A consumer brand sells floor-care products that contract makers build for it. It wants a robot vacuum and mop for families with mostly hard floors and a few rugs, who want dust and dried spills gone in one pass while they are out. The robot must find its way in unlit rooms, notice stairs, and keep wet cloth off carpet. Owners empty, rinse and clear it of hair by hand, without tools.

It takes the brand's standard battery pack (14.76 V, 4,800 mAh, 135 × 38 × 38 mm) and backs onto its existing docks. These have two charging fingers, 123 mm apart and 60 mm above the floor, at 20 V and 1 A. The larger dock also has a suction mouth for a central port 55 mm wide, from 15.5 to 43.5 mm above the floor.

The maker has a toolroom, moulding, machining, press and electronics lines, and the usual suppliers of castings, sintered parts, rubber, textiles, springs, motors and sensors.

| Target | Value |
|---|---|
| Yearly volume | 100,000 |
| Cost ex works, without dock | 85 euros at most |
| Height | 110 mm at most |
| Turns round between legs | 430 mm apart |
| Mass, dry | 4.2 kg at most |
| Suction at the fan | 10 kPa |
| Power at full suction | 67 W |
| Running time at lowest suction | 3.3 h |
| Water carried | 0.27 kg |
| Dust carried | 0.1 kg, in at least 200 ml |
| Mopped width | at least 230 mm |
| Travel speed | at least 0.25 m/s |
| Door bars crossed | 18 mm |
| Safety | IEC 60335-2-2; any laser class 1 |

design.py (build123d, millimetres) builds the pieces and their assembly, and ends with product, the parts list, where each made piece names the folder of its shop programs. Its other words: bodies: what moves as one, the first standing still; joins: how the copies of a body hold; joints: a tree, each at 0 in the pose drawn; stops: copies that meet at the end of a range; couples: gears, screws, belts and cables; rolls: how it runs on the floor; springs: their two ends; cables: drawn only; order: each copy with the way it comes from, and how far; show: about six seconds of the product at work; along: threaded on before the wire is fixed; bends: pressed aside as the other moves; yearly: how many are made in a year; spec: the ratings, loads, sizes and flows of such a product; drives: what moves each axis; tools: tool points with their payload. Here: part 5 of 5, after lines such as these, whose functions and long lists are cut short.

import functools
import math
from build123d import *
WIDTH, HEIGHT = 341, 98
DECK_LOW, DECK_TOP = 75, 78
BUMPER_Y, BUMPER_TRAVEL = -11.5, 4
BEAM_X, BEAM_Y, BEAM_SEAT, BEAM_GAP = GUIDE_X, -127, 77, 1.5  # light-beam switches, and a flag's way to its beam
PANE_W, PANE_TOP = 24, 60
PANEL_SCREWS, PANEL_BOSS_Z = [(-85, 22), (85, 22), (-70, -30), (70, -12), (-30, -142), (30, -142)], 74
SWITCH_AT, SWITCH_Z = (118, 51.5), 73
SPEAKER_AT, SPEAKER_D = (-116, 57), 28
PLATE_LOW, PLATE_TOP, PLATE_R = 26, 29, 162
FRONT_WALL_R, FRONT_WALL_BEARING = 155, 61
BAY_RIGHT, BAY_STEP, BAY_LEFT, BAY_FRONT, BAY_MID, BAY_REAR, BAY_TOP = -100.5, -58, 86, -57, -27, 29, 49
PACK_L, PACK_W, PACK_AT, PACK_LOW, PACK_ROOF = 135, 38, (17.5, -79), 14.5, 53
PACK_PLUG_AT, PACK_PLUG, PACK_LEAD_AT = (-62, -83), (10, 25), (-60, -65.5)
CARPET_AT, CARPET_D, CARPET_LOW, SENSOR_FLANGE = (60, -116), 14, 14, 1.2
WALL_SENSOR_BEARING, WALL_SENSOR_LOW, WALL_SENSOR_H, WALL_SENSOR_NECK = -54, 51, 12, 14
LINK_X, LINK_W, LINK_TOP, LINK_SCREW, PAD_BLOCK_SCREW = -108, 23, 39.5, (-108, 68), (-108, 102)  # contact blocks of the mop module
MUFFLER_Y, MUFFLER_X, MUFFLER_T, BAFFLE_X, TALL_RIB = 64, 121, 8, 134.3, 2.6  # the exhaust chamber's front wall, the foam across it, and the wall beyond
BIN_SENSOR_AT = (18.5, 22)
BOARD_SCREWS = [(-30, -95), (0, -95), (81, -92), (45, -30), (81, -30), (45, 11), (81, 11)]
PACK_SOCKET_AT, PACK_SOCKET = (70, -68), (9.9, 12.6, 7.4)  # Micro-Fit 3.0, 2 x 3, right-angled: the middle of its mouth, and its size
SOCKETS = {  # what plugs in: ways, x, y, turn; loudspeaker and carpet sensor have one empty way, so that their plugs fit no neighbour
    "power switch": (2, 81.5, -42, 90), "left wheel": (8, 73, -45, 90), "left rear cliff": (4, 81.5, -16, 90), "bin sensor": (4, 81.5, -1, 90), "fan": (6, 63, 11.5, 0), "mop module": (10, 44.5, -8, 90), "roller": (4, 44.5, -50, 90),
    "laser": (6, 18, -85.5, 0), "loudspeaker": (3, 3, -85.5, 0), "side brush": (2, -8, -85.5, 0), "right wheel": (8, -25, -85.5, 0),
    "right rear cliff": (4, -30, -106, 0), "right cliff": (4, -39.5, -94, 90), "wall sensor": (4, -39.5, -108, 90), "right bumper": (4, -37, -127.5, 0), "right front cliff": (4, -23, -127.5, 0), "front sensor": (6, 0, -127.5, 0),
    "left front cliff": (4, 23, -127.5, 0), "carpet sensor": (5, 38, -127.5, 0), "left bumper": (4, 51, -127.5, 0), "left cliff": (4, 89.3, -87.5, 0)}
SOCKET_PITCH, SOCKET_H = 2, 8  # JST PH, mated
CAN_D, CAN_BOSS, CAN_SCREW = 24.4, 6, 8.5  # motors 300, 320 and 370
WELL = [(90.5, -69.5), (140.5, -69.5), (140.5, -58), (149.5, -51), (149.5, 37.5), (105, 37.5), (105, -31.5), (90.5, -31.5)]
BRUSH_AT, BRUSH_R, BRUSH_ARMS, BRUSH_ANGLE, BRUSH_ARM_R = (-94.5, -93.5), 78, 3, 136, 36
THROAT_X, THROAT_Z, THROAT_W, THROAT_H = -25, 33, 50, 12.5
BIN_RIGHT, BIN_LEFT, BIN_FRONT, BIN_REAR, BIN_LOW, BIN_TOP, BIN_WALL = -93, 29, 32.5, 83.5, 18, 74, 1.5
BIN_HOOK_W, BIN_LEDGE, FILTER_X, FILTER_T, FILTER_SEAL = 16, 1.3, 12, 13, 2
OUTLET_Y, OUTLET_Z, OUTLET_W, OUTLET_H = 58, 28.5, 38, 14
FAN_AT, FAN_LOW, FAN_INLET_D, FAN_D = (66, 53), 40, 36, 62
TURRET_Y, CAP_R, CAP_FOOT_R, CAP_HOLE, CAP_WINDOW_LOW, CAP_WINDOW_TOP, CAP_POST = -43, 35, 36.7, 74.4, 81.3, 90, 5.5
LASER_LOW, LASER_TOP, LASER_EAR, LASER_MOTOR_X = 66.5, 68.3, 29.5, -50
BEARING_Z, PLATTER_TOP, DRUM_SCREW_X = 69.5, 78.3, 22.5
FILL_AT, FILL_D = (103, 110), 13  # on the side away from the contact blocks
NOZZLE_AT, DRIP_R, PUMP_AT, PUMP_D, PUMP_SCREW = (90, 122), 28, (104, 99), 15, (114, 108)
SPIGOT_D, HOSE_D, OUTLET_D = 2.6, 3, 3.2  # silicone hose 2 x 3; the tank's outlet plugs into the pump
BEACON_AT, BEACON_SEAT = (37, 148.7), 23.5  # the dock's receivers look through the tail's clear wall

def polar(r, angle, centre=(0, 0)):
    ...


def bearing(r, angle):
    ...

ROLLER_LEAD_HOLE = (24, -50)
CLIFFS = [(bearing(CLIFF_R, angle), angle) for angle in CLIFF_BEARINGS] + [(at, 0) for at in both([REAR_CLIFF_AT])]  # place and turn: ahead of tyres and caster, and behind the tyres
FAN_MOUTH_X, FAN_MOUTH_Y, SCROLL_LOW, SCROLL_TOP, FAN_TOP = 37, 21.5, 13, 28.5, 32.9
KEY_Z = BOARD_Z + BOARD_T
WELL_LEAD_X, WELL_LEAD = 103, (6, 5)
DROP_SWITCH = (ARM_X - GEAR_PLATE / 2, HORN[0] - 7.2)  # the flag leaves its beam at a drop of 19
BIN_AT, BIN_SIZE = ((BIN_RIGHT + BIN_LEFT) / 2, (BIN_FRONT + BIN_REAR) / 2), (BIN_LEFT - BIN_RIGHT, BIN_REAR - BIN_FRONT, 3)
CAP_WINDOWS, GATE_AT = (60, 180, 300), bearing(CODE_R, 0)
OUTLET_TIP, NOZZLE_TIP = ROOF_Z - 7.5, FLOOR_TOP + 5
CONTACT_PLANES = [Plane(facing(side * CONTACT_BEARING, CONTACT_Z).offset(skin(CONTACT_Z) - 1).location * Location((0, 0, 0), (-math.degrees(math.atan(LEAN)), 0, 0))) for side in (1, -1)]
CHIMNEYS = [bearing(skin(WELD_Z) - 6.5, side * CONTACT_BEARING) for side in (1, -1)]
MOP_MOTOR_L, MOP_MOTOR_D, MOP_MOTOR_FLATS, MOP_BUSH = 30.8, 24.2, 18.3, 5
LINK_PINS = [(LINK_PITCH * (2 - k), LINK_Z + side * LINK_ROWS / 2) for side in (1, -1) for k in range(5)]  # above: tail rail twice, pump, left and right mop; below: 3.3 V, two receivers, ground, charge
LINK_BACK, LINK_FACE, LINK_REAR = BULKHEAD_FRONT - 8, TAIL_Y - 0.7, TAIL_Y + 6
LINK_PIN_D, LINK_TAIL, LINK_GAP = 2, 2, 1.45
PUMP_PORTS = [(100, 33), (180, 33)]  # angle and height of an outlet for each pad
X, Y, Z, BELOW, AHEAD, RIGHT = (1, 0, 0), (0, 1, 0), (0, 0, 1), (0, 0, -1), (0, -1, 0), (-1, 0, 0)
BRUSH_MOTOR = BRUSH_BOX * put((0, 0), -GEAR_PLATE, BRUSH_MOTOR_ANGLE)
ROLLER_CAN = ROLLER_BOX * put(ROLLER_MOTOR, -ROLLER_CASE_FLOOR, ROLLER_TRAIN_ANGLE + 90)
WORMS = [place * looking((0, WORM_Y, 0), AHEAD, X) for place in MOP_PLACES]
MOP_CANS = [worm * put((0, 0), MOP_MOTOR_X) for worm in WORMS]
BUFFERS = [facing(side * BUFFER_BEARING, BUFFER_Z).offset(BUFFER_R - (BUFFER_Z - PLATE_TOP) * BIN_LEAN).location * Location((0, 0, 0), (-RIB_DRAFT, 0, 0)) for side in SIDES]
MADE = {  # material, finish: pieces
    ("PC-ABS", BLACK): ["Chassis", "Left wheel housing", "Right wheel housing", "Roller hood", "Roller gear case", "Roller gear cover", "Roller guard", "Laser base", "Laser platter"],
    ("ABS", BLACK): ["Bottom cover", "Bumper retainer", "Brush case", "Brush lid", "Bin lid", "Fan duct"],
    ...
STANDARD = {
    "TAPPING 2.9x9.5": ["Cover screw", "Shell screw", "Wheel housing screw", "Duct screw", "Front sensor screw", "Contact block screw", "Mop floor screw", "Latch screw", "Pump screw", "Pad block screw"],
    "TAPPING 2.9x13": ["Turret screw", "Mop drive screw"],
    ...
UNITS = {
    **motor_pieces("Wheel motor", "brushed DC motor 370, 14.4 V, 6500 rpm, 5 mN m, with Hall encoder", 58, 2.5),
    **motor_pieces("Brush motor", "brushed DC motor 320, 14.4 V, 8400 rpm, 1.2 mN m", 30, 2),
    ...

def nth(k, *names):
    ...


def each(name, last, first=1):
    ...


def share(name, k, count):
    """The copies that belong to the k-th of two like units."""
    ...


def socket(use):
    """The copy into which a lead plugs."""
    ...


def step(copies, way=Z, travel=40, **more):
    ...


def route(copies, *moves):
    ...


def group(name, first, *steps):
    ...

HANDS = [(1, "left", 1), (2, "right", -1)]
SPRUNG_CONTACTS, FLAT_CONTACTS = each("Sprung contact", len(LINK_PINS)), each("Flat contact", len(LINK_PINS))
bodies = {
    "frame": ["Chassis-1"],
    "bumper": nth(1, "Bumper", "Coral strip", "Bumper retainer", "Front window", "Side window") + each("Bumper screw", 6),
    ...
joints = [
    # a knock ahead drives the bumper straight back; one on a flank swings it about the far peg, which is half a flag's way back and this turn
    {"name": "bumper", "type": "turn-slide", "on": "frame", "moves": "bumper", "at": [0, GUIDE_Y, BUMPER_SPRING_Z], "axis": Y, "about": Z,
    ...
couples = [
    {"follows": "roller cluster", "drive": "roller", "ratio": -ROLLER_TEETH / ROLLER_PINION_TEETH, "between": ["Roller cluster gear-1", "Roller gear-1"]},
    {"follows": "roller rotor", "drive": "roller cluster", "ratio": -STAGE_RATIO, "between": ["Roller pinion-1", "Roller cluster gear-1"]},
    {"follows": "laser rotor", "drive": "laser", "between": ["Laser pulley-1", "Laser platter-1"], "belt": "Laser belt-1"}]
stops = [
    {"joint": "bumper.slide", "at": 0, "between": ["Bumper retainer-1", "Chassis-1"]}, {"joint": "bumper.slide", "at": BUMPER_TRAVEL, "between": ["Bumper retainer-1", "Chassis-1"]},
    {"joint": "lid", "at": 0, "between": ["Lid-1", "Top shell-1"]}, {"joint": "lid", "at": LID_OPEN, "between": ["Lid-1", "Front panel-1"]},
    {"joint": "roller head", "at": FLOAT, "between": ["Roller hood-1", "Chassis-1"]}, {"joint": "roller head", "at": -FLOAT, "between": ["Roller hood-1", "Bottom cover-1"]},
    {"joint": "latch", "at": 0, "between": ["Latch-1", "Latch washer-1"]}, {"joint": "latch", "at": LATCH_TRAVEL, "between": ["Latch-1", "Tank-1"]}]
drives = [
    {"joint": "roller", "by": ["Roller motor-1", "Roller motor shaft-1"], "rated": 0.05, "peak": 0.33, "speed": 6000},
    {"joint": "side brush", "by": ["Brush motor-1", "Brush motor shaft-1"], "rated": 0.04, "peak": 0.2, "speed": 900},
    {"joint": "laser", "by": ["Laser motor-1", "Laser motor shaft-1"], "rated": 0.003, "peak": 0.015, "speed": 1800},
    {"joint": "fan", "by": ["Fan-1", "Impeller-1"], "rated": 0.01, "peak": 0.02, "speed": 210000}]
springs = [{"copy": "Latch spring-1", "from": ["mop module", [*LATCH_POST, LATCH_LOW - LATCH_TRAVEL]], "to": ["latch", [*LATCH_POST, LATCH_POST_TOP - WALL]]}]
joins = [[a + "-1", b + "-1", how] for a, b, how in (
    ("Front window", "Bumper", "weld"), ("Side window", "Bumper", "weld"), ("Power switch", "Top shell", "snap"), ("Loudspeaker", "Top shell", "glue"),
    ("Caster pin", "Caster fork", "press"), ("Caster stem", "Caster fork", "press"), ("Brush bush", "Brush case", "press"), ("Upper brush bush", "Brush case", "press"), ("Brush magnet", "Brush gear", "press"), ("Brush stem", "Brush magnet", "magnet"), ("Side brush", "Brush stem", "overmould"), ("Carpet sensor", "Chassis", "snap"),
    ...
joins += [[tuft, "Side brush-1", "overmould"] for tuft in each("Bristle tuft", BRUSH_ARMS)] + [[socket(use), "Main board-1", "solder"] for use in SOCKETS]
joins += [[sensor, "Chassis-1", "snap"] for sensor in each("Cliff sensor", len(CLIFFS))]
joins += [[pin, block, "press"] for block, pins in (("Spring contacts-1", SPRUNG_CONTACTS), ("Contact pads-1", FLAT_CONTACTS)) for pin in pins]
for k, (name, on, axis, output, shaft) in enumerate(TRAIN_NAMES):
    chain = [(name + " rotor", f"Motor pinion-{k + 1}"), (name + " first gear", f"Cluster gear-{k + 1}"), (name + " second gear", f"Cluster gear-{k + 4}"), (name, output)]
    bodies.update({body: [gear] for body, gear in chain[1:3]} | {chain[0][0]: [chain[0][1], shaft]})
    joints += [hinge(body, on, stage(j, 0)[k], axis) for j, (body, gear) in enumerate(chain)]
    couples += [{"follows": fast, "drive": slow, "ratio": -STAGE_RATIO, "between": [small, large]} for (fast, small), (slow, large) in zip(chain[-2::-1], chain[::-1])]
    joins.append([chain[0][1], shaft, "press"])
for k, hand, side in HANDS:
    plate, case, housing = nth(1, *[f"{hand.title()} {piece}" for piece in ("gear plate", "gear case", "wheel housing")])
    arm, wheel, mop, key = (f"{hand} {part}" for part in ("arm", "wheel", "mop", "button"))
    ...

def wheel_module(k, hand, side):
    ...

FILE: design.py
def mop_drive(k, hand, side):
    lower, upper = (f"Mop shell {half}-{k}" for half in "AB"[::side])
    low_bush, high_bush = share("Mop bush", k, 2)
    return [group(hand + " worm", nth(k, "Mop motor", "Mop motor shaft"), *[step(part, list(Plane(WORMS[k - 1]).z_dir), 15) for part in (f"Worm-{k}", nth(k, "Worm bearing inner ring", "Worm bearing outer ring"))]),
            group(hand + " mop gear", f"Mop gear-{k}", step(f"Mop magnet-{k}")), group(hand + " upper shell", upper, step(high_bush, BELOW)),
            group(hand + " mop drive", lower, step(low_bush), step(f"@{hand} worm"), step(f"@{hand} mop gear"), step(f"@{hand} upper shell")),
            group(hand + " mop", f"Mop disc-{k}", step(f"Mop stem-{k}"), step(f"Hook-and-loop ring-{k}", BELOW), step(f"Mop pad-{k}", BELOW))]


# Every lead is plugged into the main board before the top shell goes on; the shell's own leads have loops, and are plugged while it is held above
# The board's half of the battery plug is dropped through its opening then, and the pack's half is latched to it from below
# The charging contacts' leads are long enough to be joined to the pad block while the tank lies beside the mop floor
order = [
    {"put": ["Chassis-1"]},
    step(each("Cliff sensor", len(CLIFFS)) + ["Carpet sensor-1"], Z, 60), *[step(f"Bumper buffer-{k + 1}", list(Plane(place).z_dir), 15) for k, place in enumerate(BUFFERS)],
    step("Exhaust foam-1", Z, 60), step("Bin sensor-1"), step("Bin sensor screw-1"),
    group("caster", "Caster fork-1", step("Caster wheel-1", BELOW), step("Caster pin-1", X)), step("@caster", BELOW), step("Caster stem-1"),
    group("brush gear", "Brush gear-1", step("Brush magnet-1")),
    group("brush lid", "Brush lid-1", step(nth(1, "Brush motor", "Brush motor shaft")), step(each("Brush motor screw", 2), BELOW), step("Motor pinion-3", BELOW)),
    group("brush drive", "Brush case-1", step("Brush bush-1", BELOW), step("Upper brush bush-1"), step(["Gear pin-3", "Gear pin-6"]), step("@brush gear"), step("Cluster gear-6"), step("Cluster gear-3"), step("@brush lid"), step(each("Brush lid screw", 3))),
    step("@brush drive", Z, 80), step(each("Brush case screw", 2), BELOW),
    *[part for hand in HANDS for part in wheel_module(*hand)], step("@left wheel module", Z, 90), step("@right wheel module", Z, 90), step(each("Wheel housing screw", 6), Z, 60),
    step("Front sensor-1", Z, 50), step(each("Front sensor screw", 2), Z, 50), step("Wall sensor-1"), route(["Spring contacts-1", *SPRUNG_CONTACTS], (0, -4, 0), (0, 0, 70)), step("Contact block screw-1", Z, 60),
    step(each("Counterweight", 2), Z, 50), step(each("Counterweight screw", 2), BELOW),
    group("fan duct", "Fan duct-1", step("Outlet gasket-1", RIGHT), step("Fan seat-1")), step("@fan duct", Z, 70), step(each("Duct screw", 2), Z, 60),
    group("fan", ["Fan-1", "Impeller-1"], step("Fan pad-1")), step("@fan", Z, 50),
    group("main board", "Main board-1", step(nth(1, "Key switch", "Key plunger")), step(nth(2, "Key switch", "Key plunger")), step([socket(use) for use in SOCKETS] + ["Battery socket-1"])), step("@main board"), step(each("Board screw", len(BOARD_SCREWS))),
    group("laser rotor", "Laser platter-1", step("Ranging head-1"), step("Laser drum-1"), step(each("Drum screw", 2), BELOW)),
    group("laser", "Laser base-1", step("Fixed coil-1"), step("Laser light gate-1", BELOW), step(nth(1, "Laser motor", "Laser motor shaft"), BELOW), step(each("Laser motor screw", 2)), step("Laser pulley-1"),
          step(nth(1, "Laser bearing inner ring", "Laser bearing outer ring")), step("@laser rotor"), {"put": ["Laser belt-1"], "in_place": "wound"}),
    step("@laser"), step("Turret cap-1"), step(each("Turret screw", 4)),
    group("roller cover", "Roller gear cover-1", step("Roller cover pin-1", RIGHT)),
    group("roller head", "Roller gear case-1", step("Roller bush-1", X), step(nth(1, "Roller motor", "Roller motor shaft"), RIGHT, 20), step("Roller hood-1", RIGHT, 50), step(each("Roller motor screw", 2), X), step("Roller pinion-1", X),
          step("Roller gear pin-1", X), step("Roller gear-1", X), step("Roller cluster gear-1", X), step("@roller cover", X), step(each("Roller cover screw", 3), X)),
    step("@roller head", BELOW, 60), route("Bellows-1", (0, 12, 0), (0, 0, 70)),
    group("bin lid", "Bin lid-1", step("Bin gasket-1", BELOW)), group("filter", ["Filter-1", "Filter edge-1"], step("Filter magnet-1", AHEAD)),
    group("bin", "Bin-1", step("Emptying flap-1", Y), step("@filter", Z, 60), step("@bin lid")), step("@bin", Z, 70),
    *[part for hand in HANDS for part in mop_drive(*hand)],
    *[group(hand + " contact", f"Contact bezel-{k}", step(f"Charging contact-{k}", list(CONTACT_PLANES[k - 1].z_dir), 10)) for k, hand, side in HANDS],
    group("tank", "Mop housing-1", step("Tank-1"), *[step(f"@{hand} contact", list(CONTACT_PLANES[k - 1].z_dir), 15) for k, hand, side in HANDS], step("Fill plug-1"),
          step("Latch spring-1"), step("Latch-1"), step("Latch washer-1"), step("Latch screw-1"), step("Emptying duct-1", BELOW)),
    group("mop module", "Mop floor-1", step(each("Felt seal", 2)), step("@left mop drive"), step("@right mop drive"), step(each("Mop drive screw", 6)), step(["Pump-1", "Pump seal-1"]), step("Pump screw-1"),
          step(["Contact pads-1", *FLAT_CONTACTS]), step("Pad block screw-1"), step(each("Beacon receiver", 2)), step(each("Receiver screw", 2)), step("@tank"), step(each("Mop floor screw", 6), BELOW),
          step(["Emptying gasket-1", "Contact gasket-1"], AHEAD), step("@left mop", BELOW), step("@right mop", BELOW)),
    step("@mop module", Y, 60),
    group("lid", "Lid-1", step(each("Lid magnet", 2), BELOW)),
    group("top", "Top shell-1", step(each("Deck magnet", 2)), step(["Power switch-1", "Power rocker-1"]), step("Loudspeaker-1", BELOW, 70), step(each("Bumper switch", 2)), step(each("Button", 2)), step("@lid"), step("Front panel-1"), step(each("Panel screw", len(PANEL_SCREWS)), BELOW, 70)),
    step("@top", Z, 90), step(each("Shell screw", 6), BELOW, 80),
    group("bumper", "Bumper-1", step("Front window-1", Y), step("Side window-1", X)),
    step(each("Bumper spring", 2), AHEAD), step("@bumper", AHEAD, 170), step("Coral strip-1", BELOW), step("Bumper retainer-1", BELOW), step(each("Bumper screw", 6), BELOW),
    step("Battery-1", BELOW, 60), step("Battery plug-1", BELOW), step("Bottom cover-1", BELOW), step(each("Cover screw", 4), BELOW),
    group("roller", "Roller core-1", step("Roller blades-1", X, 170), step("Bristle row-1"), step("Bristle row-2", BELOW), step(nth(1, "Roller bearing inner ring", "Roller bearing outer ring"), RIGHT), step("Roller cap-1", RIGHT)),
    route("@roller", (-6.8, 0, 0), (0, 0, -60)), group("guard", "Roller guard-1", step("Guard lip-1", BELOW)), step("@guard", BELOW),
    group("side brush", "Side brush-1", step("Brush stem-1"), *[step(f"Bristle tuft-{k + 1}", (*polar(1, BRUSH_ANGLE + 360 * k / BRUSH_ARMS), -0.13), 12) for k in range(BRUSH_ARMS)]), step("@side brush", BELOW)]


def working(turns, **more):
    """Laser, fan, roller, side brush and mops, all running."""
    return {"laser": 540 * turns, "fan": 1440 * turns, "roller": 720 * turns, "side brush": 360 * turns, "left mop": 360 * turns, "right mop": -360 * turns, **more}


def cord(points, body, d, finish):
    """A point that starts with a name lies on that body."""
    return {"d": d, "finish": finish, "through": [[point[0], list(point[1:])] if len(point) == 4 else [body, list(point)] for point in points]}


def lead(*points, body="frame", d=1.1, starts=((), ()), ends=((), ())):
    """starts, ends: the first and last points of each, where they part."""
    cores = []
    for k, (side, finish) in enumerate(((1, "red rubber"), (-1, "black rubber"))):
        way = []
        for before, point, after in zip(points[:1] + points, points, points[1:] + points[-1:]):
            heading = math.degrees(math.atan2(after[-2] - before[-2], after[-3] - before[-3]))
            way.append((*point[:-3], *polar(side * d / 2, heading + 90, point[-3:-1]), point[-1]))
        cores.append(cord([*starts[k], *way, *ends[k]], body, d, finish))
    return cores


def plug(use):
    return (*SOCKETS[use][1:3], KEY_Z + SOCKET_H)


def hose(*points):
    return [cord(points, "mop module", HOSE_D, "white silicone hose")]


def terminals(can, d, length, body=None):
    """The ways onto the two tags at a motor's back."""
    return [[(*[body][:bool(body)], *(can * Location((x, 0, z))).position) for z in (-length - 4, -length - 2)] for x in (d / 3, -d / 3)]


def wheel_leads(hand, side, *way):
    """Down to the notch in the housing's foot, then past the pivot to the motor, with a loop for the arm's swing, and to the drop switch."""
    front, arm = WELL[0][1], hand + " arm"
    inward = lambda x: [(side * x, front - 4.2, 48), (side * x, front - 4.4, 34), (side * x, front - 1, 31.3), (side * x, front + 1.5, 32.2), (side * x, front + 1.6, 37), (side * x, front + 1.7, 50)]
    return (lead(plug(hand + " wheel"), *way, *inward(WELL_LEAD_X - 1.2), (side * 100, -65.5, 62), (side * 97, -58, 67.5), (arm, side * 95, -48, 64.5), (arm, side * 95, -45.6, 57.3))
            + lead(plug(hand + " wheel"), *[(x, y - 1, z + 1.2) for x, y, z in way], *inward(WELL_LEAD_X + 1.2), (side * 106, -66, 63), (side * 114, -60, 69), (side * (DROP_SWITCH[0] - 4.8), DROP_SWITCH[1], 70)))


def link_tag(k, y, way):
    return [(LINK_X + LINK_PINS[k][0], y + way * reach, LINK_PINS[k][1]) for reach in (0, 1.5)]


def link_lead(k):
    """Two of the ten cores from the main board to the sprung contacts."""
    way = (42, -2, 72.5), (36, 6, 71), (20, 12, 67), (-60, 12, 67), (-90, 12, 67.4), (-93.4, 15, 63), (-94, 25, 53.8), (-98.5, 31, 53.8), (-99.5, 44, 49), (-104, 62, 44)
    return lead(plug("mop module"), *[(x, y, z + 1.1 * (k - 2)) for x, y, z in way], ends=[link_tag(pin, LINK_BACK - LINK_TAIL, -1)[::-1] for pin in (k, k + 5)])

def tail_lead(pins, *points, **more):
    """From two of the pad block's pins, along the mop floor."""
    return lead(*points, body="mop module", starts=[link_tag(pin, LINK_REAR + LINK_TAIL, 1) for pin in pins], **more)


def under_duct(y):
    """Across the mop floor, beneath the right drive and the emptying duct."""
    return [(x, y + out, z) for x, out, z in ((-98, -9, 26), (-91, 0, 17.5), (-80, 8, 16.6), (-66, 11, 16.6), (-52, 9, 16.6), (-36, 6, 16.6), (0, 0, 16.6), (30, 5, 16.6))]


def charging_lead(k, side, *way):
    points = [*link_tag(9 - k, LINK_REAR + LINK_TAIL, 1), *way, (side * 56, 141, 42.4), (*CHIMNEYS[k], 42.8), (*CHIMNEYS[k], 46), (*CHIMNEYS[k], 50)]
    return [cord(points + [tuple(CONTACT_PLANES[k].from_local_coords((0, -4.6, -4)))], "mop module", 1.1, ("red rubber", "black rubber")[k])]


def floor_sensor(at):
    """The way down onto a sensor in the chassis's plate."""
    return [(*at, PLATE_TOP + SENSOR_FLANGE + rise) for rise in (2.5, 0)]


def bumper_lead(hand, side, x):
    """With a loop, for plugging it while the top shell is held above."""
    return lead(plug(hand + " bumper"), (side * x, -132, 72), (side * (x + 1), -135, 66), (side * 45, -135, 56), (side * 47, -132, 43), (side * 53, -126, 40), (side * 60, -128, 50), (side * 61, -135.5, 58), (side * 61, -135, 68), (side * 62, -129, 72), (side * (BEAM_X - 4.8), BEAM_Y, 72))


# Rails: VBAT, 14.76 V from the pack through a slow 10 A fuse and the power switch's transistor; 5 V 3 A and 3.3 V 1 A from converters on the main board.
# 20 V 1 A from the dock comes through the contacts to a charger that runs by itself and feeds the pack ahead of the switch, so that it also wakes a flat pack.
# On VBAT: the fan (3.1 A) by its own driver; each wheel motor by a bridge that limits it to 1.5 A; roller and side brush by a transistor with a freewheel diode.
# On the tail's rail, which is VBAT and live only while it mops: both mop motors and the pump (0.1 A), switched in the same way.
# The controller reads the current of all six geared motors from shunts, and cuts a jammed one within 0.2 s: roller at 2 A, mops at 1 A, side brush at 0.3 A. Resettable fuses of 1.1, 0.75 and 0.2 A back it up.
# All of them at their limits draw 11 A for that moment, and at their rated loads 6 A; the pack's plugs carry 14 A, and fan, roller and the tail's rail have two pins for each pole.
# The controller slows the fan whenever the total would pass 67 W.
# On 5 V: the loudspeaker's amplifier; and, through a switch that is off at rest, the laser motor by a transistor, the ranging head through its coils, front sensor and carpet sensor.
# On 3.3 V, to the controller's inputs: wheel encoders, the laser's light gate, drop and bumper switches, cliff sensors, wall sensor, bin sensor, rear receivers, keys. The power switch cuts VBAT, and with it all drives.
# Each reaches the board by the lead below that starts at the plug of its name; all in the tail pass the spring contacts, and the pack its plug under the bottom cover.
# The sprung contacts grip the flat ones from the sides, and wipe along them as the mop module moves in its play; the turret's coils have no wire between them.
CABLES = [
    lead((PACK_SOCKET_AT[0] + 7.7, PACK_SOCKET_AT[1], KEY_Z + 3.7), (81.5, -67.5, 64), (83.5, -64, 60), (82, -59, 57.2), (77, -55, 54.5), (70, -54, 53), (-20, -54, 53), (-27, -55, 56.4), (-36, -61, 56.8), (-54, -64, 56.8), (*PACK_LEAD_AT, 48), (*PACK_LEAD_AT, 25),
         (-61, -67, 21), (PACK_PLUG_AT[0], PACK_PLUG_AT[1] + PACK_PLUG[1] / 2, 20), d=1.8),
    lead((PACK_PLUG_AT[0], PACK_PLUG_AT[1] - PACK_PLUG[1] / 2, 20), (-61, -101, 19.5), (-56, -101, 18.6), (-54, -93, 18.6), (PACK_AT[0] - PACK_L / 2, -86, 18.6), d=1.8),
    lead(plug("power switch"), (84, -38, 72.5), (88, -24, 69), (89.5, 4, 58), (93, 22, 48), (100, 43, 45), (112, 51, 46), ends=[[(SWITCH_AT[0] + x, SWITCH_AT[1], SWITCH_Z - drop) for drop in (24, 20)] for x in (0, 7)]),
    wheel_leads("left", 1, (77, -50, 72), (83, -62, 73), (88, -74, 71), (97, -76, 60)), wheel_leads("right", -1, (-32, -83, 72), (-50, -78, 71.5), (-76, -76, 69), (-96, -74.8, 60)),
    lead(plug("fan"), (63.5, 14, 72), (65, 22, 71.5), (66, FAN_AT[1] - 20.8, 70.7), d=1.4),
    *map(link_lead, range(5)),
    lead(plug("roller"), (42, -52, 72), (38, -56, 69), (35, -56, 62), (27, -52, 55), (*ROLLER_LEAD_HOLE, 48), (21, -44, 41), d=1.4, ends=terminals(ROLLER_CAN, 27.7, 40.5, "roller head")),
    lead(plug("laser"), (17, -82, 72), (16, -79, 67), (14, -74, 60), (6, -58, 58), (1, -49, 62), (0, -48, BEARING_Z + 1.5)),
    lead(plug("laser"), (19, -82, 72), (18.5, -78.5, 67), (15, -72, 59), (0, -64, 58), (-26, -56, 58), (-35, -46, 53.5), ends=[[(LASER_MOTOR_X + x, TURRET_Y + y, 52.6) for x in (6, 0)] for y in (-CAN_D / 3, CAN_D / 3)]),
    lead(plug("laser"), (16, -82, 72), (14.5, -80, 67), (11, -76, 61.5), (3, -68, 61), *[(GATE_AT[0], TURRET_Y + GATE_AT[1], LASER_LOW - SENSOR_FLANGE - drop) for drop in (2, 0)]),
    lead(plug("bin sensor"), (78, 2, 72.5), (60, 4, 72.5), (38, 12, 70), (24, 24, 69), (BIN_SENSOR_AT[0] + 2, BAY_REAR - 2, DECK_LOW - 9.4)),
    lead(plug("loudspeaker"), (-2, -84, 73), (-35, -81, 73.8), (-62, -70, 73), (-82, -54, 73), (-85, -24, 70), (-92.5, 4, 57), (-94, 22, 52.4), (-100.5, 30, 52.4), (-101, 42, 54.5), (-110, 48, 62), (SPEAKER_AT[0], SPEAKER_AT[1] - 8.9, DECK_LOW - 3.7)),
    lead(plug("side brush"), (-13, -89, 72.5), (-35, -90, 73), (-66, -94, 73), (-84, -94, 73), ends=terminals(BRUSH_MOTOR, CAN_D, 18.3)),
    lead(plug("wall sensor"), (-46, -105, 72), (-70, -86, 70.5), (-92, -77, 68), (-108, -78, 62), (*bearing(FRONT_WALL_R - 9.5, WALL_SENSOR_BEARING), 58)),
    lead(plug("right cliff"), (-45, -91, 71), (-70, -82, 67), (-104, -79, 54), (-118, -79, 44), *floor_sensor(CLIFFS[0][0])),
    lead(plug("left cliff"), (96, -89, 72), (104, -86, 62), (116, -81, 44), *floor_sensor(CLIFFS[3][0])),
    *[lead(plug(f"{hand} front cliff"), (side * 24, -131, 72), (side * 27, -135, 66), (side * 36, -135, 52), (side * 38, -135, 39), (side * 37.5, -139, 35), *floor_sensor(CLIFFS[3 - k][0])) for k, hand, side in HANDS],
    lead(plug("left rear cliff"), (85, -13, 72), (89, -4, 65), (91, 20, 50), (98, 38, 43), (108, 44, 40), (120, 45, 37), *floor_sensor(CLIFFS[4][0])),
    lead(plug("right rear cliff"), (-35, -102, 72.5), (-48, -96, 72.5), (-70, -72, 71), (-83, -52, 68), (-86, -24, 64), (-93, 4, 55), (-95, 22, 53), (-100.5, 31, 53), (-101.5, 42, 49), (-108, 45, 42), (-120, 45, 37), *floor_sensor(CLIFFS[5][0])),
    lead(plug("carpet sensor"), (38, -131, 72), (38, -135, 66), (42, -134, 55), (52, -122, 43), *floor_sensor(CARPET_AT)),
    lead(plug("front sensor"), (0, -132, 72.5), (0, -139, 70), (0, -142, PANE_TOP)),
    bumper_lead("right", -1, 38), bumper_lead("left", 1, 48),
    tail_lead((1, 4), (-100, 101, 36), (-86, 99, 42.4), (-50, 108, 42.5), (-24, 118, 42.4), (-16, 132, 41), ends=terminals(MOP_CANS[1], MOP_MOTOR_D, MOP_MOTOR_L)),
    tail_lead((0, 3), *under_duct(110)[:-1], (17, 120, 16.8), (17.2, 128, 21), ends=terminals(MOP_CANS[0], MOP_MOTOR_D, MOP_MOTOR_L)),
    tail_lead((0, 2), *under_duct(111), (52, 120, 16.6), (66, 122, 16.6), (82, 116, 16.6), (94, 110, 18), (*polar(PUMP_D / 2 - 1.5, 135, PUMP_AT), 21)),
    tail_lead((5, 6), *under_duct(112)[:5], (-40, 132, 16.6), (-33, 146, 17.5), (-31.5, 150, 22), (3.5 - BEACON_AT[0], BEACON_AT[1] + 5, 24)),
    tail_lead((5, 7), *under_duct(113), (32, 132, 16.6), (32, 146, 17.5), (31.5, 150, 22), (BEACON_AT[0] - 3.5, BEACON_AT[1] + 5, 24)),
    charging_lead(0, 1, (-108, 103, 36), (-94, 111, 42.6), (-72, 119, 42.6), (-20, 121, 42.6), (0, 122, 42.5), (45, 130, 42.6)), charging_lead(1, -1, (-107, 103, 36), (-94, 113, 42.6), (-72, 125, 42.6), (-58, 132, 42.6)),
    hose((*polar(PUMP_D / 2 + 3.5, PUMP_PORTS[0][0], PUMP_AT), PUMP_PORTS[0][1]), (100, 116, 33), (93, 121, 31), (*NOZZLE_AT, NOZZLE_TIP + 4), (*NOZZLE_AT, NOZZLE_TIP)),
    hose((PUMP_AT[0] - PUMP_D / 2 - 3.5, PUMP_AT[1], PUMP_PORTS[1][1]), (89, 96, 32), (87, 93, 25), (82, 92.6, 18), (72, 92.6, 17.2), (40, 92.6, 17.2), (0, 92.6, 17.2), (-40, 92.6, 17.2), (-72, 92.6, 17.2), (-84, 93.5, 18), (-93, 99, 24), (-95, 110, 31), (-92, 119, 31),
         (-NOZZLE_AT[0], NOZZLE_AT[1], NOZZLE_TIP + 4), (-NOZZLE_AT[0], NOZZLE_AT[1], NOZZLE_TIP))]

product = {
    "name": "Robot vacuum and mop",
    "yearly": 100000,
    "pieces": {**{name: {"folder": name.lower().replace(" ", "_"), "material": material, "finish": finish} for (material, finish), names in MADE.items() for name in names},
               **{name: {"bought": size} for size, names in STANDARD.items() for name in names}, **UNITS},
    "bodies": bodies, "joins": joins, "joints": joints, "stops": stops, "couples": couples, "drives": drives, "springs": springs,
    "tools": [{"on": "Tank-1", "at": [0, 115, 58], "payload_kg": 0.27}, {"on": "Bin-1", "at": [*BIN_AT, 45], "payload_kg": 0.1}],  # water and dust
    "rolls": {"along": AHEAD, "wheels": [["left wheel", "Tyre-1"], ["right wheel", "Tyre-2"], ["caster wheel", "Caster wheel-1"]]},
    "bends": [["Bellows-1", piece] for piece in nth(1, "Chassis", "Top shell", "Bin")] + [[buffer, "Bumper-1"] for buffer in each("Bumper buffer", 2)],
    "cables": [core for cores in CABLES for core in cores],
    "order": order,
    "show": [{"move": {"laser": 360}, "seconds": 0.8}, {"move": working(2, roll=330), "seconds": 3, "steady": True}, {"move": working(2.2) | {"bumper.slide": BUMPER_TRAVEL}, "seconds": 0.4},
             {"move": working(3, roll=160) | {"bumper.slide": 0}, "seconds": 1.8, "steady": True}],
    # Watts at full suction, hours at the lowest. The air's way is given before and after the filter, the water's as far as the pump
    "spec": {"size": [WIDTH, None, HEIGHT], "grams": 3800, "volts": 14.76, "watts": 67, "run_hours": 3.3,
             "flows": [{"of": "air", "bar": 0.1, "in": [THROAT_X, 22.5, THROAT_Z], "out": [FILTER_X - 4, OUTLET_Y, 50], "bore": 10},
                       {"of": "air", "bar": 0.1, "in": [BIN_LEFT - 3, OUTLET_Y, OUTLET_Z], "out": [MUFFLER_X - 4, FAN_AT[1] + FAN_MOUTH_Y, 50], "bore": 4},
                       {"of": "water", "bar": 0.01, "in": [*FILL_AT, 66], "out": [*PUMP_AT, OUTLET_TIP + 0.5], "bore": 1.2}]}}
